Kick-off: passive walking exoskeleton

A university gait laboratory wants a passive lower limb walking exoskeleton, worn on both legs and driven only by the wearer's own stride. They study how energy saved in one part of the stride can help in another, including help carried from one joint to the next. We build to order for one laboratory at a time and expect two sets a year.

**Wearer.** Up to 700 N on one foot. The first wearer measures 420 mm from hip to knee and 315 mm from knee to ankle. The same set must also fit up to 30 mm more in each, and hips 330 to 360 mm wide. The laboratory's 26 cm sports shoes, 290 mm long, stay uncut.

**Help.** At least 5 N m pressing the toes down with the ankle bent 10 degrees toes-up; 1 N m lifting the toes in swing; 1 N m straightening a knee bent 60 degrees. Researchers must be able to reset or release each kind of help between runs with hand tools, and see it working from the side.

**Freedom.** Hip 15 degrees back, 90 forward and 10 to each side; knee straight to 105; ankle 25 each way. The soles must lie flat at any normal width of step.

**Limits.** Nothing above 1,150 mm from the floor, so that the arms swing free. At most 5 kg with shoes. Nothing that turns may lie bare against the body.

**Laboratory equipment.** Room for seven 25 mm marker balls on each leg. The force lifting the right toes must reach the laboratory's 5 V strain amplifier through an M8 four-pin lead.

**Duty.** Dry indoor walkway, 200,000 steps.

We have the usual prototype workshop: lathes, mills, printers, welding, a sewing bench and a small press. Outside firms do sheet work, castings, mouldings, composites, springs and finishing.

The designer's answer:

**What the stride asks for**

The largest demand is at the ankle: 5 N m at 10 degrees. The foot must then be free to point down, and in swing the toes need lifting. The knee needs about a fifth of the ankle's torque. The frame never carries the wearer. The 700 N goes through the shoe to the floor, so the frame is sized for the help alone.

**Springs away from the joints**

A torsion spring on the ankle is the simplest answer. It needs 5 N m / 0.175 rad = 29 N m/rad, so 15 N m at 30 degrees. At 1,000 MPa that is a 5.4 mm wire, which is small and light. It loses because it helps only the joint it sits on, and each new strength needs a new spring. Extension springs with wires can cross two joints, and a clamp on the wire resets them.

The calf spring sets the length of its case: 195 mm fitted, 89 mm of running room and 56 mm for wire eyes and block ends, 340 mm in all. Above the hip pin, at 1,005 mm, such a case would reach 1,345 mm. It is longer than the shank, where its mass would also swing furthest. So each thigh carries two cases with two springs each, and a fifth spring stands over the foot.

**One tube outside each leg**

Uprights on both sides of the leg would share side loads better, but the knees nearly touch in walking and two 28 mm hinges will not pass between them. One 25 x 1.5 mm aluminium 6063 tube runs outside each leg. At a cross hole its section modulus is about 445 mm³, so the 15 N m worked out below gives 34 MPa. Holes at 10 mm pitch lengthen the thigh by up to 40 mm, and the ankle spigot adds 60 mm to the shank.

**One hinge for hip and knee**

The same milled 6061 fork and lug serve both joints, with the lug turned half round at the hip. Two flanged 8 x 19 x 6 bearings stand 22 mm apart. The knee's wires pull 24 mm off centre. If all three peaked together, the nearer bearing would take (80 + 123 + 57) N x 35/22 = 414 N, against a static rating of about 0.9 kN. One 6 mm pin in a TPU sleeve, 24 mm from the axis, stops both ends of the 120 degree travel.

Each wire that runs over a hip or knee hinge crosses between two 42 mm acetal pulleys 50 mm apart, on a 19 mm arm. The crossing gives asin(38/50) = 49 degrees of wrap. Beyond that a rear wire can lift as the knee bends, so two rollers 0.4 mm off the rims keep it in its groove.

**Sideways motion**

A fore-and-aft hinge level with the hip would need a bar behind the seat. I put the pin 160 mm higher, on the waist hoop. The price is a mismatch: at 8 degrees the frame moves 160 x sin 8° = 22 mm across the hip, and the belt and pads must give. Whether the 20 mm hip pads can is to be tried on the wearer.

The posts stand 430 mm apart and the feet much closer, so the legs lean in by up to 7 degrees. A roll pin beside each shoe turns 12 degrees each way and lets the sole lie flat. Two to five 10 mm packers a side set the hip width.

**Five springs, four lines**

- Hamstring, 1.0 N/mm: behind hip and knee.
- Calf, 2.1 N/mm with 30 N initial tension: before the hip, then through a sheath past the knee to the heel lever, so that bending the knee does not pull on it.
- Toe, 1.7 and 0.65 N/mm in series: before the knee to the foot.
- Kneecap, 2.1 N/mm: before the knee to the shank.

With the ankle at 10 degrees and the hip 8 back, the right calf spring is stretched 18 mm: 30 + 2.1 x 18 = 68 N. The wire passes 101 mm from the ankle. Allowing a fifth lost in the sheath, 68 x 0.101 x 0.8 = 5.5 N m. At the stop, the left leg's 149 N on the right leg's longer 80 mm arm would be 12 N m, or 15 N m while the wire is being drawn. The 1.2 mm rope holds 1.1 kN against 186 N. The heel eye is specified for 220 N and the toe eye for 100 N.

**Shin and shoe**

The heel wire's torque has to reach the leg. A 3 mm plate lies round the shin 133 mm above the ankle and presses with 15/0.133 = 113 N at the stop.

Under the uncut shoe I cement a 4 mm plate, a hard foam filler and a 1.5 mm tread, 5.5 mm in all. The plate's tongue ends 175 mm from the heel, short of where the shoe flexes. Its 58 mm wide arm is twisted at every step: 3 x 15/(0.058 x 0.004²) = 48 MPa at the stop, so its root runs flush in front and has a radius behind.

A PVC pipe hinged at the heel backs the calf pad, which slides on it so that the ankle stays free.

**Two sets from stock**

No mould or die pays at two sets a year. Most flat pieces are laser-cut from aluminium, ABS, rubber and foam, then bent or rolled where needed. The hip and knee forks and lugs are turned and milled. The spring tubes are sawn clear polycarbonate and the case plates are milled from clear sheet. Left-hand pieces are mirror images. Bearings, shoulder screws, dowels, rope fittings, sheath ends and the load cell are bought.

**Lead, assembly and service**

The right toe line pulls through a 200 N load cell, against 57 N at the stops. Its lead ends in a clipped M8 socket on the foot.

Shoes and heel levers are built first, then tubes and hinges from ankle to hip. Cases go on over two studs through each thigh tube. Wires are threaded and set next, then come shin plates, calf straps and hoop. Two M4 screws free a wire grip; the toe line has a push-button glider. The axle screws in the ABS turning blocks and the hip guards' own screws have nylon patches, because liquid thread lock cracks ABS.

**Against the brief**

- Toes down, 5 N m: missed while the toe line is set. The calf line gives 5.5 right and 5.9 left with the hip 8 degrees back, but the toe line takes back 25 N x 64 mm = 1.6 N m. With the toe line released it is met there by calculation, but on the right it falls below 5 once the hip is a few degrees forward; sheath loss to be tested. Both calf springs must pull harder, the right one (5 + 1.6) / (0.101 x 0.8) = 82 N there and more with the hip forward, yet both calf wires must stay slack in swing, or the toes will not lift; the parts the springs load have to be worked out again.
- Toes up, 1 N m: met. At toe-off 42 N x 40 mm = 1.7 N m, and at the end of the swing about 29 N x 56 mm = 1.6 N m.
- Knee, 1 N m: met while the toe line is set. The kneecap wire gives 74 N x 19 mm = 1.4 N m at 60 degrees; the toe wire adds about what the hamstring takes back. With the toe line released it is missed: in swing the hamstring's 34 N x 19 mm leaves about 0.8 N m right and 0.9 left. The kneecap wire must then be gripped 7 mm shorter on the right and 3 mm on the left; at full bend the sliders have 7.8 and 4.5 mm to spare for it.
- Help across joints, reset and release: met, but the kneecap grip's screws face the leg, so the calf straps must come off to reach them.
- Visible working: met. The springs run in clear cases. Tape for long spare ends would hide much of the left rear one, so each wire's spare end is cut to what the longest legs need and held beside its own grip or glider, off the cases.
- Travel: met. Hip 20 back, 100 forward, 15 to each side; knee 0 to 120; ankle 30 each way.
- Flat soles: met, 12 degrees of roll for 7.
- Fit: met. Thigh 420 to 460 mm, shank 315 to at least 375 mm, 320 to 380 mm between the hip guards in walking.
- Shoes uncut: met; plate, filler and tread are only cemented on.
- 700 N on one foot: carried by shoe and sole layers; cement and foam to be tested.
- Height, 1,150 mm: met for the first wearer standing upright, missed for the longest legs. The pads end at about 1,065 mm, but the hip sheaths arch some 110 mm above the hip pin, to about 1,120 mm. With both segments 30 mm longer they reach about 1,180 mm, where a swinging arm can brush them. As the hip goes back, their lower ends rise and the arch with them, so the limit isn't shown for the first wearer's stride either. A new run must keep it within 1,150 - 1,005 - 60 = 85 mm above the hip pin, tried over the whole hip travel.
- Mass, 5 kg: missed. The budget is 7.2 kg, and a sum over the pieces comes nearer 8.25 kg. The long cases and metal hinges are the cause. Saving 3.25 kg would take new ones, so the laboratory must be asked whether it can work with 8.25 kg.
- Nothing turning bare: met. The knee pulley reaches 21 mm below its hinge, and the thigh's setting can lower it by 20 mm more. A pad ending 10 mm below the hinge would leave 11 mm bare even on the shortest thigh, so the pad reaches 45 mm down and its leaf 42 mm. One turning wheel stands 6.5 mm out of the inner face of each front case, under a hood on the turning block. The toe wire runs beside the shin in a loose plastic tube. In the deepest squat about 143 mm of wire is left between glider and knee pulley, so the tube is 125 mm long; longer shanks take a longer one. A short stretch of wire stays bare below the knee pad, so close-fitting clothes are needed.
- Markers and force signal: met. Each leg has seven balls: four on the tips of the hip and knee axles, and one each on calf strap, heel lever and toe. The right toe line's load cell has a 5 V bridge and the M8 four-pin lead.
- 200,000 steps: to be tested, first on the sheathed wires and the sole plate's arm.

The model below has neither the stronger calf pull nor the new run of the hip sheaths. Both hold up its release, and so does the laboratory's answer on mass.

design.py (build123d, millimetres) builds the pieces and their assembly, and ends with product, the parts list, where each made piece names the folder of its shop programs. Its other words: bodies: what moves as one, the first standing still; joins: how the copies of a body hold; joints: a tree, each at 0 in the pose drawn; flexible: thin and springy; stops: copies that meet at the end of a range; couples: gears, screws, belts and cables; springs: their two ends; cables: drawn only; order: each copy with the way it comes from, and how far; show: about six seconds of the product at work; slings: cloth or cord fast to two bodies; bends: pressed aside as the other moves; carries: the load of its use; yearly: how many are made in a year; spec: the ratings, loads, sizes and flows of such a product; balances: it walks, flies, swims or balances. Part 1 of 3:

FILE: design.py
"""Passive spring-and-wire walking exoskeleton: two jointed legs on a waist hoop, ten springs, no motor.

Each leg is laid out as a right leg (x outward, y forward, z up); the left one is its mirror image in a pose of its own.
"""
import functools
from collections import defaultdict, namedtuple
from contextlib import contextmanager
from math import acos, asin, atan2, ceil, copysign, cos, degrees, dist, hypot, pi, radians, sin, sqrt

from build123d import *


# ---------------------------------------------------------------- links and pose
HIP_HALF, POST, THIGH, SHANK, ANKLE_HEIGHT = 215, 160, 420, 315, 110
TOE_OUT, CANT, HOOP_TILT = 12, 2.5, 12  # the legs' planes toe out and splay; the hoop dips to the front
POSE = {"right": (5, 29), "left": (-1.5, 19)}  # hip and knee flexion
PELVIS_ROLL, HEEL_UP = 1.3, 2
ABDUCTION, HIP_BACK, BEND, ANKLE_SWING, ANKLE_ROLL = 15, 20, 120, 30, 12  # travel between the stops
STRUT_FORWARD, STRUT_BACK, STRUT_ROCK = 27, 30, 16

# ---------------------------------------------------------------- fits
CLEAR, TAPPED = {3: 3.4, 4: 4.5, 5: 5.5}, {3: 10, 5: 13}  # clearance holes, and depths of blind threads
CROSS_HOLE, LEAD_IN, SMALL_LEAD_IN, INSIDE_R, PIN_D, DOWEL_D, BUFFER_D, KEY_HOLE = 5.1, 0.5, 0.3, 3.5, 8, 6, 10, 15
JOINT_BEARING_D, JOINT_BEARING_W, FLANGE_D, FLANGE_T, BOSS_D = 19, 6, 22, 1.5, 11.5  # F698ZZ in hip, knee and ankle
BEARING_D, BEARING_W, RING_D = 16, 5, 10.5  # 688ZZ in the pulleys
SHEAVE_BEARING_D, SHEAVE_PIN_D = 13, 4  # 624ZZ
PRESS, PIN_PRESS, BUSH_PRESS, PLASTIC_PRESS = 0.01, 0.02, 0.03, 0.05  # seats of bearings, pins and bushes are this much under size
WIRE_D, SHEATH_D = 1.2, 3  # a sheath is a lined steel coil
WIRE_HOLE, SEAT_D, SEAT_THREAD, SEAT_DRILL, SEAT_DEPTH = 2, 5, 7, 4.2, 8.2  # an M5 seat takes a sheath's end, or a wire's stop sleeve
SHEATH_END, SHEATH_END_THREAD, STOP_SLEEVE = (6, 10), 5, (4, 5)

# ---------------------------------------------------------------- side tubes, hip and knee joints
TUBE_D, SOCKET_D = 25, 30
TUBE_WALL, HOLE_PITCH, SOCKET_BORE, SOCKET_DEPTH, SOCKET_BOLTS = 1.5, 10, 25.2, 65, (12, 32)
FORK_LEN, FORK_BAR, FORK_W, FORK_HEAD, IDLER_RISE = 130, 40, 28, 64, 50
FORK_GAP, FORK_THROAT, THROAT_R, FORK_CORE, FORK_CORE_DEPTH, FLANGE_SEAT = 16, 35, 7.5, 21, 89, 22.4
LUG_LEN = 100
LUG_T, LUG_NECK, LUG_HORN, BUFFER_LEN = 14, 28, 27.5, FORK_GAP - 0.5
LUG_OUTLINE = [(16, -LUG_NECK), (19, 10), (15, 30), (-23.5, 30), (-23.5, -15), (-16, -LUG_NECK)]
STOP_R, STOP_ANGLE, STOP_TRACK = 24, HIP_BACK / 2, BUFFER_D + 1  # one pin stops both ends, at hip and knee alike; its bearings take 43 N m at rest
GROOVE_W, GROOVE_PITCH, GROOVE_SINK, SEAT_LIP, SPACER_LEN, SPACER_BORE = 1.6, 3.1, 0.7, 1, 7.5, 8.1
GROOVES, SHOULDERS = (GROOVE_PITCH, 0, -GROOVE_PITCH), {"Short": 30, "Long": 40}
# A wheel's pitch radius is its wire's arm; a hub keeps a pulley from wandering off its bearing
Wheel = namedtuple("Wheel", "d pitch width grooves seat hub")
PULLEY = Wheel(42, 19, 11, GROOVES, BEARING_D, (19, 4))
SHEAVE = Wheel(26, 11.5, BEARING_W, (0,), SHEAVE_BEARING_D, None)
PULLEY_X = -(FORK_W / 2 + SPACER_LEN + BEARING_W / 2)
KEEPER_D, KEEPER_LEN, KEEPER_PIN, KEEPER_HEAD, KEEPER_BORE, KEEPER_Y = 12, 15.6, (4, 16), (7, 3), 4.1, 11.2  # two rollers shut the grooves of pulley and idler, 0.4 off their rims
KEEPERS = [(s * KEEPER_Y, IDLER_RISE / 2) for s in (1, -1)]
THIGH_TUBE = THIGH - LUG_LEN - FORK_LEN + 2 * SOCKET_DEPTH
SETTING_HOLES = [SOCKET_DEPTH - SOCKET_BOLTS[0] - k * HOLE_PITCH for k in range(5)]  # from a tube's end
GRIP_W, GRIP_LEN, GRIP_T, GRIP_CAP_T, GRIP_R = 22, 20, 6, 4, 2
GRIP_SCREWS, GRIP_WIRES, GRIP_GROOVE, GRIP_GAP = 14, 2.6, (1.5, 0.8), 0.2  # the cap squeezes two strands to 1 mm and stays clear of the body
COLLAR_D, COLLAR_BORE, COLLAR_H, COLLAR_EAR, COLLAR_EAR_W, COLLAR_SLIT, COLLAR_SCREW = 32, 25.1, 12, 26, 14, 2, 21.5
COLLAR_FACE, COLLAR_LOBE, COLLAR_WINDOW, COLLAR_TONGUE = -31, (-24, 19), ((-22.5, -2.5), 12), (12, 42)
ANCHORS = {"hamstring": (-18, -20), "kneecap": (-23, 8)}  # no wire slides in these holes, and both grips stay outboard of the collar's face
HEEL_SEAT_Y, HEEL_SEAT_LEAN, HEEL_SEAT_D, HEEL_SEAT_SINK = -31, 22, 8, 1.7  # the heel wire leaves its sheath in line with the lever's eye

# ---------------------------------------------------------------- hip abduction
CLEVIS_REACH, CLEVIS_W, CLEVIS_GAP, CLEVIS_FLOOR, CLEVIS_TOP, CLEVIS_SCREWS, CLEVIS_SCREW_Z = 30, 31, 16, 13, 14, 19, 2
PACKER_T, PACKER_H, PACKERS = 10, 16, 3  # two to five a side, on screws of 35 to 65: in walking the hip guards stand 320 to 380 apart, and swing clear of the hoop
HOOP_REACH = CLEVIS_REACH + PACKERS * PACKER_T
PIVOT_SLEEVE_D, BUSH_D, BUSH_LEN, BUSH_FLANGE = 12, 14, 7, (20, 1)  # the nut clamps the ears on the sleeve, and the eye turns on it in two flanged bushes
EYE_R, EYE_TOP, EYE_NECK, EYE_FLAT, EYE_SPIGOT, EYE_CORE = 10, 13, 18, 13, 45, 21
EYE_SEAT, EYE_T, EYE_CORE_DEPTH = POST - FORK_LEN, CLEVIS_GAP - 2 * BUSH_FLANGE[1] - 0.2, EYE_SPIGOT - 5
GUARD_X = -FORK_W / 2 - KEEPER_PIN[1] - KEEPER_HEAD[1]  # the guard lies on the keepers' heads, 1 mm off those of the axles
GUARD_T, GUARD_W, GUARD_PAD = 3, 50, (5, 54, 110)
GUARD_SCREWS, GUARD_THREAD, GUARD_HEAD_HOLE = 26, 6.5, 6.5  # it has screws of its own, and those of the sheath stop pass through it
STOP_BAR, STOP_BAR_SCREWS = (-GUARD_X - EYE_FLAT, 48, 8), 10
STOP_BAR_X, STOP_BAR_Z = PULLEY_X + GROOVE_PITCH / 2, -EYE_SEAT + STOP_BAR[2] / 2 + 2  # its holes lie over the two grooves in use

# ---------------------------------------------------------------- spring cases
CASE_LEN, CASE_W, CASE_T, BLOCK_H, CASE_GAP, CASE_MIDDLE = 340, 72, 36, 32, 45, -194
PLATE_T, PLATE_X, PLATE_REACH, LANE_PITCH = 3, 16, 45, 36
LANE_D, LANE_BORE, LANE_WALL, LANE_SEAT, BLOCK_SCREW_Z, BLOCK_THREAD = 30, 30.4, 1, 5, 11, 10.5
WELL_D, WELL_FLOOR = 28, 15  # lets a slider run on into the block
LANE_LEN = CASE_LEN - 2 * (BLOCK_H - LANE_SEAT)  # both blocks bear on the tubes, which take the springs' pull
TURN_Z, TURN_SLOT, TURN_AXLE, TURN_HEAD, TURN_HOOD = 13, 6, 25, 8, 11.5  # two sheaves in the front case's lower block send its wires back up
TURNS = {"toe": (-1, 0, -18), "kneecap": (1, 60, 11.5)}  # lane, skew toward the guide, and the seat of the axle's head
SADDLE_W, SADDLE_H, SADDLE_GRIP, SADDLE_PITCH = 34, 28, 5, 142
SLIDER_D, SLIDER_T, SLEEVE_D, SLEEVE_AT, SLEEVE_LEN = 27.4, 5, 3.5, 7, 6  # clear guide on each running wire eye
EYE_LEN = SLEEVE_AT + SLEEVE_LEN
LOOP_R, GLIDER, EYE_RISE, TOE_EYE, HEEL_EYE = 4.5, (7, 18), 8, (5, 1.3), (5.5, 1.6)  # an eye bolt's ring: its radius, and that of its section
# Close-wound, with closed loops that a slack wire cannot leave
Coil = namedtuple("Coil", "outer wire turns free fitted initial")
LARGE, SMALL, TOE = Coil(18, 2.5, 50, 161, 172, 30), Coil(15, 2, 43, 116, 118, 19), Coil(15, 1.6, 43, 89, 113, 7)  # 2.1, 1.7 and 0.65 N/mm
CALF_COIL, HAMSTRING = LARGE._replace(fitted=195), Coil(15, 1.8, 47, 110, 140, 12)  # 2.1 and 1.0 N/mm
GUIDES = {"front": (50, -167, 0), "rear": (-15, -226, 90)}  # y, z and turn on the thigh leaf
GUIDE_W, GUIDE_WALL, GUIDE_REACH, GUIDE_FOOT, GUIDE_NOSE, GUIDE_SCREWS, GUIDE_BOSS, GUIDE_ANCHOR = 32, 5, 7, (13.5, 22), 9, 18, 6.5, 13
GUIDE_X = 2.9  # a sheave on each side of a washer
HORN_T, HORN_ROOT, HORN_RIM = 4, -4, 6  # the front guide is screwed to its case, so that the wires' pull closes there and spares the clear plate
PIGTAIL_LEN, PIGTAIL_LEAN = 68, 5  # it lifts the calf wire's grip to where a key reaches it over the plates
TAPE_T, MARKER_TAPE, GLIDER_TRAVEL = 0.2, (24, 34), 70
FLAG_D, FLAG_LEN, GREEN = 10, 22, "#8cc152 plastic"
SPARE, TIED = {"hamstring": 40, "calf": 25}, (6, 12, 20)  # spare ends beside their grips, and the tape that ties each to its wire: across, from and to
TOE_SLEEVE = (4, 125)  # loose on the toe wire, with the spare end inside; in a deep squat it stays clear of the knee's pulley
HEEL_FLAGS = {"right": ((2, -23, -34), (0.2, 0, -1)), "left": ((0, 24, 10), (0.3, 0.6, -1))}  # place and heading on the heel grip
KNEECAP_TAIL = (-20, 16, -150), (0.2, 0.3, -1)  # where the kneecap wire's spare end stops on the shank, and its heading
# Points and headings on the thigh; the sheath is 275 long, enough for a straight knee on the longest thigh
KNEE_BOW = [((20, -68, -332), (0.8, -0.1, -0.6)), ((59, -60, -372), (0.15, 0.3, -0.9)), ((39, -38, -427), (-0.65, 0.2, -0.7))]
# Points and headings on the post; the sheaths are about 420 and 390 long, enough for the hip's whole range
HIP_ARCHES = {"hamstring": [((16, -67, -27), (0.1, 0.5, 0.9)), ((34, -23, 49), (0.1, 0.4, 0.9)), ((15, -2, 106), (-0.6, 0.6, 0.5)), ((-15, 32, 103), (-0.5, 0.6, -0.6)), ((-26, 42, 51), (0, -0.2, -1))],
              "calf": [((20, -37, -22), (0.2, 0.4, 0.9)), ((33, 22, 32), (-0.1, 0.7, 0.7)), ((10, 32, 80), (-0.7, -0.4, 0.6)), ((-16, 3, 86), (-0.5, -0.8, -0.3)), ((-26, -25, 48), (0, -0.2, -1))]}

# ---------------------------------------------------------------- thigh cuff and knee pad
LEAF_X, LEAF_T, LEAF_W, LEAF_TOP, LEAF_FOOT, LEAF_WING = -35, 2, 44, -80, -THIGH - 42, (-150, -178, -200)
LEAF_SLOT_W, LEAF_SLOTS = 18, [(-140, -250), (-282, -346)]  # lightening slots
CUFF_SPACER_W, CUFF_SPACER_H, THIGH_PAD_RISE, THIGH_STRAP_RISE = 12, 16, 25, 15
KNEE_PAD, KNEE_PAD_Z = (20, 62, 145), -THIGH + 27.5  # covers the knee's pulley at every setting of the thigh
GUIDE_BACK = LEAF_X - PULLEY_X

# ---------------------------------------------------------------- ankle and foot
ANKLE_SEAT, ANKLE_NECK, ANKLE_LUG_T, ANKLE_HUB_R = 36, 33, 17, 11.5
SPIGOT_D, SPIGOT_LEN, SPIGOT_CORE, SPIGOT_CORE_DEPTH, ANKLE_BOLT = 21.7, 110, 18, 105, 40  # 60 mm of length setting
TAIL_LEN, TAIL_W, TAIL_ANGLE, ANKLE_STOP_R = 25, 10, -15, 26
SPIGOT_HOLES = [ANKLE_SEAT + ANKLE_BOLT + k * HOLE_PITCH for k in range(7)]
SHANK_TUBE = SHANK - LUG_LEN + SOCKET_DEPTH - ANKLE_SEAT
CHEEK_T, SPINE_W, SPINE_WALL, SPINE_SLOPE, SPINE_TOP, SPINE_SPAN = 3, 22, 1.5, 23, 28, (26, 132)
HEEL_ARMS, HEEL_ARM, SPINE_SCREWS = (80, 100, 120), {"right": 120, "left": 100}, (45, 110)
PRONG_Y, PRONG_BOLTS, PRONG_HOLE = -6, (-38, -56), 5.2  # close holes: the screws carry the lever's torque in shear
MARKER_ON_CHEEK = (3, 23)  # on the cheek's top, not on the strap just above it
ROLL_AXIS, KNUCKLE_LEN, KNUCKLE_DROP, KNUCKLE_BORE = -78, 36, 10, 6.1  # the shoe rolls on a pin under the prong, and lies flat at any width of step
ROLL_FORK_LEN, ROLL_FORK_GAP, ROLL_FORK_WEB, ROLL_FORK_THREAD = 55, KNUCKLE_LEN + 0.3, (12.5, 18), 9
KNUCKLE_REAR, KNUCKLE_FRONT = (PRONG_Y + s * KNUCKLE_LEN / 2 for s in (-1, 1))
TOE_BLOCK = [(KNUCKLE_REAR, -66), (KNUCKLE_REAR, ROLL_AXIS - KNUCKLE_DROP), (KNUCKLE_FRONT, ROLL_AXIS - KNUCKLE_DROP), (KNUCKLE_FRONT, -64),
             (30, -57), (71, -58), (71, -40), (50, -16), (32, -20), (25, -31.5), (-14, -31.5), (-14, -50)]
CELL_PIN, CELL, CELL_LEN, CELL_SLOT, CELL_SLOT_Y, CELL_LEAD_D = (62, -48), (7, 16), 18, 11, 32, 2.5  # the load cell swings in line with the toe spring
SHOE_IN, HEEL_BEHIND, BALL, SHOE_LEN = 67, 68, 200, 290
# The shoe is left whole: a stirrup plate, a hard foam filler round it and a new tread are cemented under its outsole
TREAD_T, SOLE_PLATE_T, SOLE_PLATE_R, TOE_SPRING_R, TOE_SPRING = 1.5, 4, 5, 290, 15
SOLE_TONGUE, SOLE_ARM_W, SOLE_CORNER, SOLE_PLAY, UPRIGHT_RIM = (36, 175), 58, 18, 0.3, 7  # the tongue ends short of where the shoe flexes
SOLE_HEEL, SOLE_ROOT_R = (3.5, HEEL_BEHIND + PRONG_Y + SOLE_ARM_W / 2), 5  # the arm twists at every step: it leaves the plate flush in front and with a radius behind
SOLE_HOLE_D, SOLE_HOLES = 14, [*((x, y) for x in (-20, 0) for y in (32, 52, 72)), (0, 138), (0, 158)]  # they lighten the plate away from its arm, and key the cement
BUILD_UP = TREAD_T + SOLE_PLATE_T
HEEL_W, HEEL_WALL, HEEL_PIN_D, HEEL_PIN_Z, HEEL_EAR_R = 24, 3.8, 4, 30, 5.5  # clears the floor with the toes 30 degrees up
SWIVEL_Z, SWIVEL_PIN, SWIVEL_BORE, SWIVEL_THREAD, SWIVEL_HEAD = 16.5, (5, 4), 5.1, SOLE_PLATE_T, (9, 4)  # the strut stays behind the calf as the shoe rolls; the screw ends flush, clear of the heel
SWIVEL_STOP, SWIVEL_STOP_R, SWIVEL_STOP_HOLE = (3, 8), 9, 8
PIPE_D, PIPE_WALL, PIPE_LEN, PIPE_START, PIPE_BOLTS = 26, 3, 270, 4, (12, 70)  # JIS K 6741 VP20 pipe
STRUT_LEAF_W, STRUT_LEAF_T, STRUT_LEAF_LEN, STRUT_LEAF_TAIL, HEEL_GAP, LEAF_EYE = 14, 8, 87, 7, 14.5, 4.1
PIPE_BEHIND = (STRUT_LEAF_T + PIPE_D) / 2
CUFF_AT, LOWER_STRAP_AT = (-74, -69, -182), (-72, -69.3, -263)  # where the pipe passes through the two straps, seen from the shank
CALF_PAD_RISE, CALF_ROLL_RISE, SHIN_PAD_RISE = 12, 49, 9  # over the upper strap
CALF_SLEEVE, CALF_SLEEVE_WALL, CALF_LIFT = (-95, 30), 1.5, 24  # pads and straps stay on the leg while the pipe slides through this clear sleeve
CALF_NOTCHES, CALF_NOTCH_DEPTH = {1: STRUT_LEAF_W + 4, -1: 14}, 30  # before and behind: the strut's leaf and upper bolt run into them as the toes point down
# The shin plate takes the heel wire's torque from the collar to the shin, and its padded head covers both grips
SHIN_PLATE_T, SHIN_ARM, SHIN_HEAD, SHIN_SCREWS, SHIN_THREAD, GRIP_KEY_HOLE = 3, -8, (-26, -76, -114, -140), (-13, 14), 8.5, 5
SHIN_ROOT_R = 15  # between arm and band, which flex at every step
COLLAR_PAD, COLLAR_PAD_Y, COLLAR_PAD_HOLE = (5, 52, 64), -2, 9
MARKER_D, MARKER_BASE = 25, (14, 1.5)
LEAD_D, JACK_D, JACK_SPAN, JACK_THREAD, PLUG_LEN, COUPLING_D = 6, 10, (-16, 6), (8, 5), 24, 14
CLIP_AT, CLIP_TURN, CLIP_W, CLIP_T, CLIP_REACH = (37, -44), 25, 10, 1.2, 12
LEAD_RUN = [(318, 0, 44), (483, 102, 24), (657, 257, 74), (617, 559, 107), (588, 750, 84), (630, 888, 74), (650, 956, 74)]  # x, y and heading on the floor

# ---------------------------------------------------------------- bands: hoop, straps and pads
# A band runs anticlockwise round circles (x, y, inner radius); lead and tail are its straight ends (heading, length).
Band = namedtuple("Band", "circles lead tail thick width")


def tangent(a, b):
    """The heading of the straight from circle a to circle b."""
    return degrees(atan2(b[1] - a[1], b[0] - a[0]) + asin((a[2] - b[2]) / dist(a[:2], b[:2])))


def loop(circles, thick, width):
    """A hook-and-loop strap that closes on itself between its last circle and its first."""
    (x, y, r), first = circles[-1], circles[0]
    heading, lap = tangent((x, y, r - thick - 0.2), first), 0.8 * dist((x, y), first[:2])
    return Band(circles, (heading, lap), (heading, lap), thick, width)


def polar(r, angle):
    return r * cos(radians(angle)), r * sin(radians(angle))


HOOP_T, HOOP_H, HOOP_R, HOOP_BEHIND, HOOP_AHEAD, HOOP_DROP, PAD_T = 3, 35, 104, 22, 56, 5, 20
SIDE = Pos(HIP_HALF, 0, 0) * Rot(0, 0, -TOE_OUT)  # the hoop's flat side, seen from the abduction pin
SIDE_HEADING = 90 - TOE_OUT


def beside(inward, ahead):
    return tuple((SIDE * Pos(-HOOP_REACH - inward, ahead, 0)).position)[:2]


HOOP_X, HOOP_Y = beside(HOOP_T + HOOP_R, -HOOP_BEHIND)
BELT_R, BELT_START, BELT_T, BUCKLE, BUCKLE_BAR, BUCKLE_BAR_R = 55, 29, 1.5, (72, 12, 46), 32, 2.5
BELT_HEM, BELT_PLATE, BELT_SCREWS = 6, (2, 18, 36), 18  # a plate clamps the webbing across its width, ahead of a sewn hem
BELT_SCREW_AT = BELT_START + BELT_HEM + 1 + BELT_PLATE[1] / 2
BELT_X, BELT_Y = beside(BELT_R, HOOP_AHEAD + 4)
ROLL_D, ROLL_WALL, ROLL_Z = 32, 11, -32
HOOP = Band([(-HOOP_X, HOOP_Y, HOOP_R), (HOOP_X, HOOP_Y, HOOP_R)], (-SIDE_HEADING, HOOP_BEHIND + HOOP_AHEAD), (SIDE_HEADING, HOOP_BEHIND + HOOP_AHEAD), HOOP_T, HOOP_H)
BACK_PAD = Band([(-HOOP_X, HOOP_Y, HOOP_R - 15), (HOOP_X, HOOP_Y, HOOP_R - 15)], (-52, 1), (52, 1), 15, 76)
HIP_PAD = Band([(HOOP_X, HOOP_Y, HOOP_R - PAD_T), (BELT_X, BELT_Y, BELT_R - HOOP_T - PAD_T)], (55, 1), (SIDE_HEADING + 42, 1), PAD_T, 104)
BELT = Band([(BELT_X, BELT_Y, BELT_R), (BUCKLE_BAR, BELT_Y + BELT_R - BUCKLE_BAR_R, BUCKLE_BAR_R)], (SIDE_HEADING, HOOP_AHEAD + 4 - BELT_START), (7, 40), BELT_T, 38)
CUFF_R, CUFF_W, CUFF_LEN = 62, 146, 168  # the thigh's section
CUFF_NEAR, CUFF_FAR, CUFF_Y = LEAF_X - CUFF_R, LEAF_X - CUFF_W + CUFF_R, CUFF_LEN / 2 - CUFF_R
THIGH_STRAP_T, THIGH_STRAP_W = 1.5, 50
CUFF = [(CUFF_NEAR, -CUFF_Y, CUFF_R), (CUFF_NEAR, CUFF_Y, CUFF_R), (CUFF_FAR, CUFF_Y, CUFF_R), (CUFF_FAR, -CUFF_Y, CUFF_R)]
UNDER_LAP = [(x, y, r - THIGH_STRAP_T - 0.2) for x, y, r in CUFF[2:]]  # 250 mm of hook and loop: it closes on a thigh of 650
THIGH_STRAP = Band([*UNDER_LAP, *CUFF], (180, 10), (tangent(UNDER_LAP[1], CUFF[0]), 10), THIGH_STRAP_T, THIGH_STRAP_W)
THIGH_PAD = Band([(CUFF_NEAR, y, CUFF_R - LEAF_T - 10) for y in (-CUFF_Y, CUFF_Y)], (40, 1), (140, 1), 10, 120)
CALF, SHIN, INSTEP, ANKLE_TUBE = (CUFF_AT[0], -11.5, 43), (CUFF_AT[0], 21, 43), (-72, 11, 38), (0, 0, TUBE_D / 2 + 0.2)  # seen from the shank
UPPER_STRAP = loop([(*CUFF_AT[:2], LANE_D / 2), CALF, SHIN, (CALF[0], CALF[1] + 1, CALF[2])], 1.5, 25)
LOWER_STRAP = loop([(*LOWER_STRAP_AT[:2], LANE_D / 2 + 0.3), ANKLE_TUBE, INSTEP, CALF], 1.5, 25)
SHIN_BAND = Band([(*SHIN[:2], SHIN[2] - SHIN_PLATE_T)], (90, SHIN[1] - SHIN_ARM), (240, 1), SHIN_PLATE_T, UPPER_STRAP.width)
CALF_PAD = Band([(0, 0, CALF[2] - 15)], (-72, 1), (72, 1), 15, 90)
CALF_ROLL_D, CALF_ROLL_WALL, CALF_ROLL_R, CALF_ROLL_ARC = 28, 10, 54, 30  # one on each side of the pipe, which rises between them
SHIN_PAD = Band([(0, 0, SHIN[2] - SHIN_PLATE_T - 8)], (100, 1), (260, 1), 8, 38)
INSTEP_PAD = Band([(0, 0, INSTEP[2] - 8)], (175, 1), (270, 1), 8, 30)
ANKLE_PAD = (10, 46, 84)
BONE_PAD, BONE_PAD_HOLE = (10, 36, 36), 14  # buries the ankle screw's head

# ---------------------------------------------------------------- bought shoe: y from the heel, x outward
SOLE_OUTLINE = [(0, 0), (23, 9), (37, 38), (39, 80), (42, 124), (51, 177), (49, 220), (35, 264), (10, 287), (-14, SHOE_LEN - 1), (-37, 270), (-51, 220), (-50, 177), (-39, 129), (-38, 80), (-37, 38), (-23, 9)]
OUTSOLE_FOOT = [(-5, BUILD_UP + 6), (SOLE_HEEL[0], BUILD_UP), (295, BUILD_UP)]
OUTSOLE_TOP = [(-5, 15), (38, 12), (56, 20), (71, 13), (86, 18), (103, 10), (145, 15), (172, 9), (BALL, 9), (242, 12), (269, 17), (295, 24)]
WELT = [(-5, 34), (118, 32), (BALL, 22), (242, 22), (269, 25), (295, 31)]
# y, inner side, outer side, top
UPPER_ROWS = [(5, -9, 9, 38), (14, -23, 23, 66), (28, -32, 32, 98), (45, -36, 36, 120), (70, -37, 37, 130), (97, -37, 38, 126), (124, -37, 40, 111), (150, -42, 44, 91), (177, -48, 49, 73), (204, -50, 49, 59), (231, -47, 44, 50), (256, -41, 37, 45), (276, -28, 20, 40), (286, -15, 4, 33)]
COLLAR_LINE = [(18, 104), (36, 100), (54, 84), (80, 74), (110, 74), (136, 80), (152, 96)]
TOE_MARKER = (-2, 240, 46.5)
WELT_FLOOR, TONGUE, TONGUE_AT, TONGUE_LEAN = 16, Band([(0, 0, 20)], (125, 1), (235, 1), 6, 52), (124, 92), 10
SEAM_W, SEAM_DEPTH, VENT, VENT_ROWS, PERFORATION_D = 1, 0.7, (26, 3), (255, 262, 269), 2
SEAMS = [[(19, 52), (44, 64), (84, 62), (138, 66)], [(36, 30), (48, 48), (72, 50), (94, 28)], [(22, 78), (32, 84), (44, 94)],
         [(146, 74), (176, 54), (200, 18)], [(228, 18), (222, 38), (224, 60)]]  # collar band, heel panel, heel tab, quarter and toe cap, by y and z
PERFORATIONS = [(y + 5 * row, z) for row, z in enumerate((30, 37)) for y in (204, 212, 234, 244, 254)] + [(y, 42) for y in (154, 164, 174)]
LACE_D, LACE_HALF, LACE_ROWS = 3.5, 17, (156, 170, 184, 198, 212)

UP, DOWN = (Align.CENTER, Align.CENTER, Align.MIN), (Align.CENTER, Align.CENTER, Align.MAX)
X, Y, Z = Vector(1, 0, 0), Vector(0, 1, 0), Vector(0, 0, 1)


# ================================================================ features
def facing(at, way):
    """A place whose z points that way."""
    return Plane(Vector(at), z_dir=way).location


def side_of(place, y, z):
    at = (place * Pos(0, y, z)).position
    return at.Y, at.Z


def rod(d, at, way, length, mode=Mode.ADD):
    with Locations(facing(at, way)):
        Cylinder(d / 2, length, align=UP, mode=mode)


def bore(d, at, way, depth):
    rod(d, at, way, depth, Mode.SUBTRACT)


def through(d, at, way):
    bore(d, Vector(at) - way * 60, way, 120)


def lead_in(d, at, way, size=LEAD_IN):
    with Locations(facing(at, way)):
        Cone(d / 2 + size, d / 2, size, align=UP, mode=Mode.SUBTRACT)


def reamed(d, at, way, across):
    """Right through, given by its middle, with a lead-in at each mouth."""
    through(d, at, way)
    for s in (1, -1):
        lead_in(d, Vector(at) + way * s * across / 2, -s * way, SMALL_LEAD_IN)


def sheath_seat(at, way):
    """Tapped for a sheath's end; the wire runs on through the flat floor."""
    bore(SEAT_D, at, way, SEAT_THREAD)
    bore(SEAT_DRILL, at, way, SEAT_DEPTH)
    through(WIRE_HOLE, at, way)


def brick(xs, ys, zs, mode=Mode.ADD):
    with Locations((min(xs), min(ys), min(zs))):
        Box(*(abs(b - a) for a, b in (xs, ys, zs)), align=Align.MIN, mode=mode)


def turned(profile):
    """Revolves a list of (radius, z) about z."""
    with BuildSketch(Plane.XZ) as half:
        Polygon(*profile, align=None)
    revolve(half.sketch, Axis.Z)


def tube(d, wall, length):
    Cylinder(d / 2, length, align=UP)
    bore(d - 2 * wall, (0, 0, 0), Z, length)


def course(band):
    """The bends of a band: (circle, heading in, heading out)."""
    headings = [band.lead[0], *(tangent(a, b) for a, b in zip(band.circles, band.circles[1:])), band.tail[0]]
    return [(c, a, a + (b - a) % 360) for c, a, b in zip(band.circles, headings, headings[1:])]


def on_band(circle, heading, out):
    return Vector(circle[:2]) + Vector(polar(circle[2] + out, heading - 90))


def band_ends(band, out):
    return (on_band(band.circles[0], band.lead[0], out) - Vector(polar(band.lead[1], band.lead[0])),
            on_band(band.circles[-1], band.tail[0], out) + Vector(polar(band.tail[1], band.tail[0])))


def wrapped(band):
    """Extrudes a band about z = 0."""
    with BuildSketch() as plan:
        with BuildLine():
            for out in (0, band.thick):
                here, end = band_ends(band, out)
                for circle, a, b in course(band):
                    Line(here, on_band(circle, a, out))
                    here = ThreePointArc(*(on_band(circle, h, out) for h in (a, (a + b) / 2, b))) @ 1
                Line(here, end)
            for inner, outer in zip(band_ends(band, 0), band_ends(band, band.thick)):
                Line(inner, outer)
        make_face()
    extrude(plan.sketch, band.width / 2, both=True)


def plain_band(band):
    with BuildPart() as p:
        wrapped(band)
    return p.part


# ================================================================ waist
CLEVIS_ON_HOOP = Pos(0, 0, HOOP_DROP) * SIDE * Rot(HOOP_TILT, 0, 0)
CLEVIS_HOLES = [(CLEVIS_ON_HOOP * Pos(-HOOP_REACH, s * CLEVIS_SCREWS / 2, CLEVIS_SCREW_Z)).position for s in (1, -1)]
BELT_HOLES = [Vector(*beside(0, BELT_SCREW_AT), s * BELT_SCREWS / 2) for s in (1, -1)]
SIDE_NORMAL = SIDE.x_axis.direction


def make_waist_hoop():
    with BuildPart() as p:
        wrapped(HOOP)
        for s in (1, -1):
            for at, d in [*((h, CLEAR[5]) for h in CLEVIS_HOLES), *((h, CLEAR[4]) for h in BELT_HOLES)]:
                through(d, (s * at.X, at.Y, at.Z), Vector(s * SIDE_NORMAL.X, SIDE_NORMAL.Y, 0))
    return p.part


def make_waist_belt():
    with BuildPart() as p:
        wrapped(BELT)
        with Locations(SIDE * Pos(BELT_T - HOOP_REACH, BELT_START + BELT_HEM / 2, 0)):
            Box(2 * BELT_T, BELT_HEM, BELT.width)
        for at in BELT_HOLES:
            through(CLEAR[4], at, SIDE_NORMAL)
    return p.part


def make_belt_plate():
    with BuildPart() as p:
        with BuildSketch(Plane.YZ):
            RectangleRounded(*BELT_PLATE[1:], 3)
            with GridLocations(0, BELT_SCREWS, 1, 2):
                Circle(CLEAR[4] / 2, mode=Mode.SUBTRACT)
        extrude(amount=BELT_PLATE[0] / 2, both=True)
    return p.part


def make_back_pad():
    return plain_band(BACK_PAD)


PAD_WINDOWS = {0: (CLEVIS_SCREWS + KEY_HOLE, 2 * KEY_HOLE), BELT_SCREW_AT: (KEY_HOLE, BELT_SCREWS + KEY_HOLE)}


def make_hip_pad():
    """A key reaches the clevis's and the belt's screws through it."""
    with BuildPart() as p:
        wrapped(HIP_PAD)
        for ahead, window in PAD_WINDOWS.items():
            with Locations(SIDE * Pos(-HOOP_REACH, ahead, 0)):
                Box(4 * PAD_T, *window, mode=Mode.SUBTRACT)
    return p.part


BACK_ROLL_R, BACK_ROLL_ARC = HOOP_R + ROLL_D / 2 - 3, 58


def make_back_roll():
    """A foam tube along the hoop's lower edge."""
    left, right = ((s * HOOP_X, HOOP_Y) for s in (-1, 1))
    with BuildPart() as p:
        with BuildLine() as path:
            first = CenterArc(left, BACK_ROLL_R, -90 - BACK_ROLL_ARC, BACK_ROLL_ARC)
            Line(first @ 1, (HOOP_X, HOOP_Y - BACK_ROLL_R))
            CenterArc(right, BACK_ROLL_R, -90, BACK_ROLL_ARC)
        with BuildSketch(Plane(first @ 0, z_dir=first % 0)):
            Circle(ROLL_D / 2)
            Circle(ROLL_D / 2 - ROLL_WALL, mode=Mode.SUBTRACT)
        sweep(path=path.line)
    return p.part


def make_buckle():
    with BuildPart() as p:
        Box(*BUCKLE)
        fillet(p.edges().filter_by(Axis.Y), 6)
        for s in (1, -1):
            brick((s * (BUCKLE_BAR - 6), s * 40), (-10, 10), (-BELT.width / 2 - 0.5, BELT.width / 2 + 0.5), Mode.SUBTRACT)
            rod(2 * BUCKLE_BAR_R, (s * BUCKLE_BAR, 0, -BELT.width / 2 - 1), Z, BELT.width + 2)
            through(16, (0, 0, s * (BUCKLE[2] / 2 + 2)), Y)
    return p.part


def make_hip_clevis():
    """The floor of the slot stops the leg both ways."""
    with BuildPart() as p:
        with BuildSketch(Plane.XZ):
            Polygon((-CLEVIS_REACH, -EYE_R), (EYE_R, -EYE_R), (EYE_R, CLEVIS_TOP), (-CLEVIS_REACH, CLEVIS_TOP), align=None)
        extrude(amount=CLEVIS_W / 2, both=True)
        fillet(p.edges().filter_by(Axis.Y).group_by(Axis.X)[-1], EYE_R)
        brick((-CLEVIS_FLOOR, 20), (-CLEVIS_GAP / 2, CLEVIS_GAP / 2), (-20, 20), Mode.SUBTRACT)
        reamed(PIN_D, (0, 0, 0), Y, CLEVIS_W)
        for s in (1, -1):
            bore(5, (-CLEVIS_REACH, s * CLEVIS_SCREWS / 2, CLEVIS_SCREW_Z), X, TAPPED[5])
    return p.part


def make_hip_packer():
    with BuildPart() as p:
        with BuildSketch(Plane.YZ):
            SlotCenterToCenter(CLEVIS_SCREWS, PACKER_H)
            with GridLocations(CLEVIS_SCREWS, 0, 2, 1):
                Circle(CLEAR[5] / 2, mode=Mode.SUBTRACT)
        extrude(amount=PACKER_T / 2, both=True)
    return p.part


def make_hip_sleeve():
    return ring(PIVOT_SLEEVE_D, SPACER_BORE, CLEVIS_GAP)


def make_hip_eye():
    end = -EYE_SEAT - EYE_SPIGOT
    with BuildPart() as p:
        turned([(EYE_CORE / 2, end), (TUBE_D / 2 - 1, end), (TUBE_D / 2, end + 1), (TUBE_D / 2, -EYE_SEAT), (SOCKET_D / 2, -EYE_SEAT),
                (SOCKET_D / 2, -EYE_NECK), (0, -EYE_NECK), (0, end + EYE_CORE_DEPTH), (EYE_CORE / 2, end + EYE_CORE_DEPTH)])
        with BuildSketch(Plane.XZ) as tongue:
            Polygon((-EYE_R, -EYE_NECK), (EYE_R, -EYE_NECK), (EYE_R, EYE_TOP), (-EYE_R, EYE_TOP), align=None)
            fillet(tongue.vertices().group_by(Axis.Y)[-1].sort_by(Axis.X)[-1], EYE_R)
        extrude(amount=EYE_T / 2, both=True)
        brick((-20, -EYE_FLAT), (-20, 20), (-EYE_SEAT, -EYE_NECK), Mode.SUBTRACT)
        reamed(BUSH_D - BUSH_PRESS, (0, 0, 0), Y, EYE_T)
        for s in (1, -1):
            bore(3, (-EYE_FLAT, s * STOP_BAR_SCREWS / 2, STOP_BAR_Z), X, TAPPED[3])
        for depth in SOCKET_BOLTS:
            through(CROSS_HOLE, (0, 0, -EYE_SEAT - depth), Y)
    return p.part


def make_sheath_stop():
    reach = STOP_BAR[0]
    with BuildPart() as p:
        with Locations((-EYE_FLAT - reach / 2, 0, STOP_BAR_Z)):
            Box(*STOP_BAR)
        for s in (1, -1):
            through(CLEAR[3], (0, s * STOP_BAR_SCREWS / 2, STOP_BAR_Z), X)
            through(SEAT_D, (STOP_BAR_X, s * PULLEY.pitch, STOP_BAR_Z), Z)
            bore(3, (GUARD_X, s * GUARD_SCREWS / 2, STOP_BAR_Z), X, GUARD_THREAD)
    return p.part


def make_hip_guard():
    """Keeps the wearer and the clothes off the hip's pulleys, keepers and wires."""
    top = STOP_BAR_Z + STOP_BAR[2] / 2 + 2
    with BuildPart() as p:
        with BuildSketch(Plane.YZ) as outline:
            with Locations((0, -POST)):
                Circle(GUARD_W / 2)
                Rectangle(GUARD_W, POST + top, align=(Align.CENTER, Align.MIN))
            fillet(outline.vertices().group_by(Axis.Y)[-1], INSIDE_R)
            for pitch, d in ((GUARD_SCREWS, CLEAR[3]), (STOP_BAR_SCREWS, GUARD_HEAD_HOLE)):
                with Locations(*((s * pitch / 2, STOP_BAR_Z) for s in (1, -1))):
                    Circle(d / 2, mode=Mode.SUBTRACT)
        extrude(amount=GUARD_T / 2, both=True)
    return p.part


def make_hip_guard_pad():
    return flat_pad(GUARD_PAD, corner=GUARD_W / 2)


# ================================================================ hip and knee joints: the hinge's axis is x
STOP_PIN = (0, *polar(STOP_R, 90 - STOP_ANGLE))


def make_joint_fork():
    half = SOCKET_D / 2
    with BuildPart() as p:
        with BuildSketch(Plane.YZ):
            Circle(half)
            Rectangle(SOCKET_D, FORK_HEAD, align=(Align.CENTER, Align.MIN))
        extrude(amount=FORK_W / 2, both=True)
        rod(FORK_BAR, (0, 0, -half), Z, FORK_LEN, Mode.INTERSECT)
        turned([(0, FORK_HEAD), (half, FORK_HEAD), (half, FORK_LEN - 1), (half - 1, FORK_LEN), (0, FORK_LEN)])
        with BuildSketch(Plane.XZ):
            RectangleRounded(FORK_GAP, 2 * FORK_THROAT, THROAT_R)
        extrude(amount=SOCKET_D, both=True, mode=Mode.SUBTRACT)
        bore(SOCKET_BORE, (0, 0, FORK_LEN), -Z, SOCKET_DEPTH)
        lead_in(SOCKET_BORE, (0, 0, FORK_LEN), -Z)
        bore(FORK_CORE, (0, 0, FORK_LEN), -Z, FORK_CORE_DEPTH)
        for s in (1, -1):
            bore(FLANGE_SEAT, (s * FORK_W / 2, 0, 0), -s * X, FLANGE_T)
        reamed(JOINT_BEARING_D - PRESS, (0, 0, 0), X, FORK_W - 2 * FLANGE_T)
        reamed(PIN_D, (0, 0, IDLER_RISE), X, FORK_W)
        reamed(DOWEL_D - PIN_PRESS, STOP_PIN, X, FORK_W)
        for at in KEEPERS:
            through(3, (0, *at), X)
        for depth in SOCKET_BOLTS:
            through(CROSS_HOLE, (0, 0, FORK_LEN - depth), Y)
    return p.part


def make_joint_lug():
    """The stop pin runs in the cut-out, from the horn to the shoulder."""
    half, slack = SOCKET_D / 2, degrees((STOP_TRACK - BUFFER_D) / 2 / STOP_R)
    track = stop_track(90 - STOP_ANGLE + slack, 90 - STOP_ANGLE + BEND - slack)
    with BuildPart() as p:
        with BuildSketch(Plane.YZ):
            Circle(LUG_HORN)
            Rectangle(2 * LUG_HORN, LUG_NECK, align=(Align.CENTER, Align.MAX))
            Polygon(*LUG_OUTLINE, align=None, mode=Mode.INTERSECT)
            add(track, mode=Mode.SUBTRACT)
        extrude(amount=LUG_T / 2, both=True)
        rod(BOSS_D, (-FORK_GAP / 2, 0, 0), X, FORK_GAP)
        turned([(0, -LUG_LEN), (half - 1, -LUG_LEN), (half, 1 - LUG_LEN), (half, -LUG_NECK), (0, -LUG_NECK)])
        bore(SOCKET_BORE, (0, 0, -LUG_LEN), Z, SOCKET_DEPTH)
        lead_in(SOCKET_BORE, (0, 0, -LUG_LEN), Z)
        reamed(PIN_D, (0, 0, 0), X, FORK_GAP)
        for depth in SOCKET_BOLTS:
            through(CROSS_HOLE, (0, 0, depth - LUG_LEN), Y)
    return p.part


def stop_track(first, last):
    """An arc slot between two angles, open outward."""
    with BuildSketch() as track:
        Polygon((0, 0), *(polar(3 * STOP_R, first + k * (last - first) / 4) for k in range(5)), align=None)
        Circle(STOP_R - STOP_TRACK / 2, mode=Mode.SUBTRACT)
        for angle in (first, last):
            with Locations(polar(2 * STOP_R, angle)):
                SlotCenterToCenter(2 * STOP_R, STOP_TRACK, rotation=angle)
    return track.sketch


def make_stop_buffer():
    return ring(BUFFER_D, DOWEL_D, BUFFER_LEN)


def grooved_wheel(wheel):
    """Its bearing goes in from +z, down to a lip if the wheel is wider than the bearing."""
    with BuildPart() as p:
        Cylinder(wheel.d / 2, wheel.width)
        if wheel.hub:
            rod(wheel.hub[0], (0, 0, -wheel.width / 2), -Z, wheel.hub[1])
        for z in wheel.grooves:
            rod(wheel.d, (0, 0, z - GROOVE_W / 2), Z, GROOVE_W, Mode.SUBTRACT)
            rod(2 * (wheel.pitch - GROOVE_SINK), (0, 0, z - GROOVE_W / 2), Z, GROOVE_W)
        through(wheel.seat - 2 * SEAT_LIP, (0, 0, 0), Z)
        bore(wheel.seat - PLASTIC_PRESS, (0, 0, -BEARING_W / 2), Z, wheel.width)
        lead_in(wheel.seat - PLASTIC_PRESS, (0, 0, wheel.width / 2), -Z)
    return p.part


def make_hip_pulley():
    return grooved_wheel(PULLEY)


def make_knee_pulley():
    return make_hip_pulley()


def ring(d, hole, length):
    with BuildPart() as p:
        tube(d, (d - hole) / 2, length)
    return p.part


def make_pulley_spacer():
    return ring(RING_D, SPACER_BORE, SPACER_LEN)


def make_keeper_roller():
    return ring(KEEPER_D, KEEPER_BORE, KEEPER_LEN)


def make_thigh_tube():
    """z = 0 at the knee end."""
    with BuildPart() as p:
        tube(TUBE_D, TUBE_WALL, THIGH_TUBE)
        for z in SETTING_HOLES:
            through(CROSS_HOLE, (0, 0, z), Y)
            through(CROSS_HOLE, (0, 0, THIGH_TUBE - z), Y)
        for z in SADDLES:
            through(CROSS_HOLE, (0, 0, z - THIGH_TUBE_Z), X)
    return p.part


def make_shank_tube():
    """z = 0 at the ankle end."""
    with BuildPart() as p:
        tube(TUBE_D, TUBE_WALL, SHANK_TUBE)
        for z in (ANKLE_BOLT, *(SHANK_TUBE - z for z in SETTING_HOLES)):
            through(CROSS_HOLE, (0, 0, z), Y)
    return p.part


COLLAR_Z = -LUG_LEN - COLLAR_H / 2
COLLAR = Pos(0, 0, COLLAR_Z)
HEEL_SEAT = Pos(0, HEEL_SEAT_Y, COLLAR_H / 2 - HEEL_SEAT_SINK) * Rot(-HEEL_SEAT_LEAN, 0, 0)
KNEECAP_GRIP = Pos(*ANCHORS["kneecap"], -(COLLAR_H + GRIP_LEN) / 2) * Rot(0, 0, -90)

@functools.cache
def make_shank_collar():
    """A slit collar under the knee's socket. Its lobe anchors two wires and carries the shin plate; its tongue ends the heel wire's sheath."""
    (rear, front), (wide, long) = COLLAR_LOBE, COLLAR_TONGUE
    out = HEEL_SEAT.z_axis.direction
    with BuildPart() as p:
        with BuildSketch() as lobe:
            Polygon((0, 0), (0, COLLAR_D / 2 - 3), (ANCHORS["kneecap"][0], front), (COLLAR_FACE, front), (COLLAR_FACE, rear), (-wide / 2, rear), (-wide / 2, -long), (wide / 2, -long), (wide / 2, 0), align=None)
            fillet(lobe.vertices().filter_by(lambda v: v.X < 0 or v.Y < 0).filter_by(lambda v: v.X > COLLAR_FACE), INSIDE_R)
            fillet(lobe.vertices().group_by(Axis.X)[0], GRIP_R)
        with BuildSketch() as plan:
            Circle(COLLAR_D / 2)
            Rectangle(COLLAR_EAR, COLLAR_EAR_W, align=(Align.MIN, Align.CENTER))
            add(lobe.sketch)
            fillet([v for v in plan.vertices() if abs(dist((v.X, v.Y), (0, 0)) - COLLAR_D / 2) < 1e-3 and abs(v.Y) > 1], INSIDE_R)
        extrude(plan.sketch, COLLAR_H / 2, both=True)
        reamed(COLLAR_BORE, (0, 0, 0), Z, COLLAR_H)
        brick((0, 30), (-COLLAR_SLIT / 2, COLLAR_SLIT / 2), (-10, 10), Mode.SUBTRACT)
        through(CLEAR[4], (COLLAR_SCREW, 0, 0), Y)
        for at, d in [COLLAR_WINDOW, *((at, WIRE_HOLE) for at in ANCHORS.values())]:
            through(d, (*at, 0), Z)
        for y in SHIN_SCREWS:
            bore(4, (COLLAR_FACE, y, 0), X, SHIN_THREAD)
        bore(HEEL_SEAT_D, HEEL_SEAT.position, out, COLLAR_H)
        bore(SEAT_D, HEEL_SEAT.position, -out, SEAT_THREAD)
        bore(SEAT_DRILL, HEEL_SEAT.position, -out, 2 * COLLAR_H)
    return p.part


def make_left_shank_collar():
    return left_hand(make_shank_collar())


def grip_bar(thick):
    with BuildSketch(Plane.XZ) as face:
        RectangleRounded(GRIP_W, GRIP_LEN, GRIP_R)
    return extrude(face.sketch, -thick)


def make_wire_grip():
    """Two strands lie along z in the grooves of its face y = 0, and stand proud of it."""
    wide, deep = GRIP_GROOVE
    with BuildPart() as p:
        grip_bar(GRIP_T)
        for s in (1, -1):
            with Locations((s * GRIP_WIRES / 2, 0, 0)):
                Box(wide, 2 * deep, GRIP_LEN, mode=Mode.SUBTRACT)
            through(4, (s * GRIP_SCREWS / 2, 0, 0), Y)
    return p.part


def make_grip_cap():
    with BuildPart() as p:
        grip_bar(GRIP_CAP_T)
        for s in (1, -1):
            through(CLEAR[4], (s * GRIP_SCREWS / 2, 0, 0), Y)
    return p.part


SHIN_PLATE_HOLES = {CLEAR[4]: [(y, COLLAR_Z) for y in SHIN_SCREWS],
                    GRIP_KEY_HOLE: [side_of(COLLAR * KNEECAP_GRIP * Pos((GRIP_WIRES + s * GRIP_SCREWS) / 2, 0, 0), 0, 0) for s in (1, -1)]}


def shin_arm():
    """The shin plate's flat part, by y and z on the shank."""
    (back, top, shoulder, neck), front, foot = SHIN_HEAD, COLLAR_LOBE[1], CUFF_AT[2] - SHIN_BAND.width / 2
    with BuildSketch() as arm:
        Polygon((SHIN_ARM, foot), (front, foot), (front, top), (back, top), (back, shoulder), (SHIN_ARM, neck), align=None)
        fillet(arm.vertices().filter_by(lambda v: v.Y > foot), 6)
        for d, places in SHIN_PLATE_HOLES.items():
            with Locations(*places):
                Circle(d / 2, mode=Mode.SUBTRACT)
    return arm.sketch


@functools.cache
def make_shin_plate():
    """Its band lies round the shin, under the upper strap."""
    with BuildPart() as p:
        add(Pos(0, 0, CUFF_AT[2] + SHIN_ROOT_R / 2) * plain_band(SHIN_BAND._replace(width=SHIN_BAND.width + SHIN_ROOT_R)))
        with BuildSketch(Plane.YZ.offset(SHIN[0])):
            with Locations((COLLAR_LOBE[1], CUFF_AT[2] + SHIN_BAND.width / 2)):
                RectangleRounded(2 * SHIN[2], 2 * SHIN[2], SHIN_ROOT_R, align=Align.MIN)
        extrude(amount=2 * SHIN[2], both=True, mode=Mode.SUBTRACT)
        extrude(Plane.YZ.offset(COLLAR_FACE) * shin_arm(), SHIN_PLATE_T, dir=-X)
    return p.part


def make_left_shin_plate():
    return left_hand(make_shin_plate())


def make_collar_pad():
    return flat_pad(COLLAR_PAD, COLLAR_PAD_HOLE, [(y - COLLAR_PAD_Y, z - COLLAR_Z) for places in SHIN_PLATE_HOLES.values() for y, z in places])


# ================================================================ spring cases
SADDLES = [CASE_MIDDLE + s * SADDLE_PITCH / 2 for s in (1, -1)]
THIGH_TUBE_Z = -THIGH + FORK_LEN - SOCKET_DEPTH
CASE_FOOT, CASE_Y = -CASE_LEN / 4, -CASE_GAP - CASE_W / 2  # the rear case, from the middle between the saddles
BLOCK_SCREWS = [(CASE_Y + s * LANE_PITCH / 2, z) for s in (1, -1) for z in (CASE_FOOT + BLOCK_SCREW_Z, CASE_FOOT + CASE_LEN - BLOCK_SCREW_Z)]


def make_case_plate():
    """The front plate is the rear one turned half round; they lap over the saddles."""
    back, top = -CASE_GAP - CASE_W, CASE_FOOT + CASE_LEN
    with BuildPart() as p:
        with BuildSketch(Plane.YZ) as outline:
            Polygon((back, CASE_FOOT), (PLATE_REACH, CASE_FOOT), (PLATE_REACH, -CASE_FOOT), (-CASE_GAP, -CASE_FOOT), (-CASE_GAP, top), (back, top), align=None)
            fillet(outline.vertices(), INSIDE_R)
            with Locations(*BLOCK_SCREWS):
                Circle(CLEAR[4] / 2, mode=Mode.SUBTRACT)
            with Locations(*((0, z - CASE_MIDDLE) for z in SADDLES)):
                Circle(CLEAR[5] / 2, mode=Mode.SUBTRACT)
        extrude(amount=PLATE_T / 2, both=True)
    return p.part


def case_block():
    """The outer end is at z = 0, and the plate lies on +x."""
    Box(CASE_T, CASE_W, BLOCK_H, align=UP)
    for y in (LANE_PITCH / 2, -LANE_PITCH / 2):
        bore(LANE_BORE, (0, y, BLOCK_H), -Z, LANE_SEAT)
        lead_in(LANE_BORE, (0, y, BLOCK_H), -Z)
        bore(4, (CASE_T / 2, y, BLOCK_SCREW_Z), -X, BLOCK_THREAD)


def make_end_block():
    """Its inner face is tapped too, for the front guide."""
    with BuildPart() as p:
        case_block()
        for y in (LANE_PITCH / 2, -LANE_PITCH / 2):
            bore(4, (-CASE_T / 2, y, BLOCK_SCREW_Z), X, BLOCK_THREAD)
            bore(WELL_D, (0, y, WELL_FLOOR), Z, BLOCK_H)
            sheath_seat((0, y, 0), Z)
    return p.part


TURN_SPAN = 2 * SHEAVE.pitch + 1


def turn_place(word):
    """A turning sheave's middle: its axle is y, and the wire comes down at +x."""
    side, skew, _ = TURNS[word]
    return Pos(0, side * LANE_PITCH / 2, TURN_Z) * Rot(0, 0, skew) * Pos(-SHEAVE.pitch, 0, 0)


def turn_head(word):
    seat = TURNS[word][2]
    return turn_place(word) * facing((0, seat, 0), Y * seat)


def make_turning_block():
    """A hood on its inner face covers the toe wire's sheave, and is open above for the wire."""
    with BuildPart() as p:
        case_block()
        brick((-CASE_T / 2 - TURN_HOOD, -CASE_T / 2), (-LANE_PITCH / 2 - TURN_SLOT, -LANE_PITCH / 2 + TURN_SLOT), (0, BLOCK_H))
        for word in TURNS:
            with BuildSketch(Plane(turn_place(word))):
                SlotCenterToCenter(TURN_SPAN, TURN_SLOT)
            extrude(amount=BLOCK_H, both=True, mode=Mode.SUBTRACT)
            at, way = turn_head(word).position, turn_head(word).z_axis.direction
            bore(TURN_HEAD, at, way, TURN_HEAD)
            bore(SHEAVE_PIN_D, at, -way, TURN_AXLE + 1.5)
    return p.part


def make_left_turning_block():
    return left_hand(make_turning_block())


def make_spring_tube():
    with BuildPart() as p:
        tube(LANE_D, LANE_WALL, LANE_LEN)
    return p.part


def coil(spring):
    with BuildPart() as p:
        tube(spring.outer, spring.wire, spring.fitted)
    return p.part


def make_large_spring():
    return coil(LARGE)


def make_small_spring():
    return coil(SMALL)


def make_calf_spring():
    return coil(CALF_COIL)


def make_hamstring_spring():
    return coil(HAMSTRING)


def make_toe_spring():
    return coil(TOE)


def make_spring_slider():
    """Centres the spring's running end, and ends its stretch on the block."""
    r = SLIDER_D / 2
    with BuildPart() as p:
        turned([(SLEEVE_D / 2, 0), (r - LEAD_IN, 0), (r, LEAD_IN), (r, SLIDER_T - LEAD_IN), (r - LEAD_IN, SLIDER_T), (SLEEVE_D / 2, SLIDER_T)])
    return p.part


def tube_seat(width, high, top, hole):
    """A block that sits on the thigh tube, from inside its crown out to x = top."""
    with BuildPart() as p:
        brick((TUBE_D / 2 - SADDLE_GRIP + (2 if width < TUBE_D else 0), top), (-width / 2, width / 2), (-high / 2, high / 2))
        through(TUBE_D, (0, 0, 0), Z)
        through(hole, (0, 0, 0), X)
    return p.part


def make_saddle():
    return tube_seat(SADDLE_W, SADDLE_H, PLATE_X, CLEAR[5])


def make_cuff_spacer():
    """Tapped, so that the saddle bolts stand on the leaf as studs."""
    return tube_seat(CUFF_SPACER_W, CUFF_SPACER_H, -LEAF_X, 5)


def make_guide_block():
    """The axle is x; the wall lies on the thigh leaf, and the foot shuts the sheaves' grooves."""
    with BuildPart() as p:
        with BuildSketch(Plane.YZ.offset(GUIDE_BACK)) as wall:
            Polygon((-GUIDE_W / 2, -GUIDE_NOSE), (GUIDE_W / 2, -GUIDE_NOSE), (GUIDE_W / 2, GUIDE_FOOT[1]), (-GUIDE_W / 2, GUIDE_FOOT[1]), align=None)
            fillet(wall.vertices().group_by(Axis.Y)[0], GUIDE_NOSE)
        extrude(amount=GUIDE_WALL)
        brick((GUIDE_BACK, GUIDE_REACH), (-GUIDE_W / 2, GUIDE_W / 2), GUIDE_FOOT)
        rod(GUIDE_BOSS, (GUIDE_BACK, 0, 0), X, -GUIDE_X - BEARING_W / 2 - GUIDE_BACK)
        through(SHEAVE_PIN_D, (0, 0, 0), X)
        for s in (1, -1):
            through(3, (0, s * GUIDE_SCREWS / 2, 0), X)
    return p.part


HORN_SCREWS = [(-y - GUIDES["front"][0], CASE_MIDDLE - CASE_FOOT - BLOCK_SCREW_Z - GUIDES["front"][1]) for y, _ in BLOCK_SCREWS[::2]]


@functools.cache
def make_front_guide():
    """A guide block with a horn, which lies on the inner face of the front case's upper block; its foot takes the calf wire's pigtail."""
    ((rear, high), (front, _)), (low, foot), half = HORN_SCREWS, GUIDE_FOOT, GUIDE_W / 2
    with BuildPart() as p:
        add(make_guide_block())
        with BuildSketch(Plane.YZ.offset(GUIDE_REACH)) as horn:
            Polygon((-half, low), (half, low), (half, foot + HORN_T), (front + HORN_RIM, high - HORN_RIM), (front + HORN_RIM, high + HORN_RIM),
                    (rear - HORN_RIM, high + HORN_RIM), (HORN_ROOT, foot), (-half, foot), align=None)
            fillet(horn.vertices().filter_by(lambda v: v.Y > low and v.X > -half), HORN_RIM)
            with Locations(*HORN_SCREWS):
                Circle(CLEAR[4] / 2, mode=Mode.SUBTRACT)
        extrude(amount=-HORN_T)
        bore(WIRE_HOLE, (GROOVE_PITCH, -GUIDE_ANCHOR, low), Z, foot - low)
    return p.part


def make_left_front_guide():
    return left_hand(make_front_guide())


def make_guide_sheave():
    return grooved_wheel(SHEAVE)


def guide_place(case):
    y, z, turn = GUIDES[case]
    return Pos(PULLEY_X, y, z) * Rot(turn, 0, 0)


def make_thigh_leaf():
    """Carries the cuff, the knee pad and both guides, and guards the knee's pulleys."""
    half, tip, (top, under, root) = LEAF_W / 2, GUIDES["front"][0] + GUIDE_W / 2 + 2, LEAF_WING
    with BuildPart() as p:
        with BuildSketch(Plane.YZ) as outline:
            Polygon((-half, LEAF_TOP), (-half, LEAF_FOOT), (half, LEAF_FOOT), (half, root), (tip, under), (tip, top), (half, top), (half, LEAF_TOP), align=None)
            fillet(outline.vertices(), INSIDE_R)
            with Locations(*(side_of(guide_place(case), s * GUIDE_SCREWS / 2, 0) for case in GUIDES for s in (1, -1))):
                Circle(CLEAR[3] / 2, mode=Mode.SUBTRACT)
            with Locations(*((0, z) for z in SADDLES)):
                Circle(CLEAR[5] / 2, mode=Mode.SUBTRACT)
            for high, low in LEAF_SLOTS:
                with Locations((0, (high + low) / 2)):
                    SlotOverall(high - low, LEAF_SLOT_W, rotation=90, mode=Mode.SUBTRACT)
        extrude(amount=LEAF_T / 2, both=True)
    return p.part


STRAP_NOTCH = (CUFF_SPACER_W + 1, THIGH_STRAP_W + CUFF_SPACER_H + 1 - 2 * THIGH_STRAP_RISE)  # centred on the strap's lower edge


def make_thigh_strap():
    """It threads behind the leaf and drops over the upper cuff spacer."""
    with BuildPart() as p:
        wrapped(THIGH_STRAP)
        with Locations((LEAF_X, 0, -THIGH_STRAP_W / 2)):
            Box(10, *STRAP_NOTCH, mode=Mode.SUBTRACT)
    return p.part


def make_thigh_pad():
    """The upper saddle bolt's head lies sunk in it."""
    with BuildPart() as p:
        wrapped(THIGH_PAD)
        through(KEY_HOLE, (LEAF_X, 0, -THIGH_PAD_RISE), X)
    return p.part
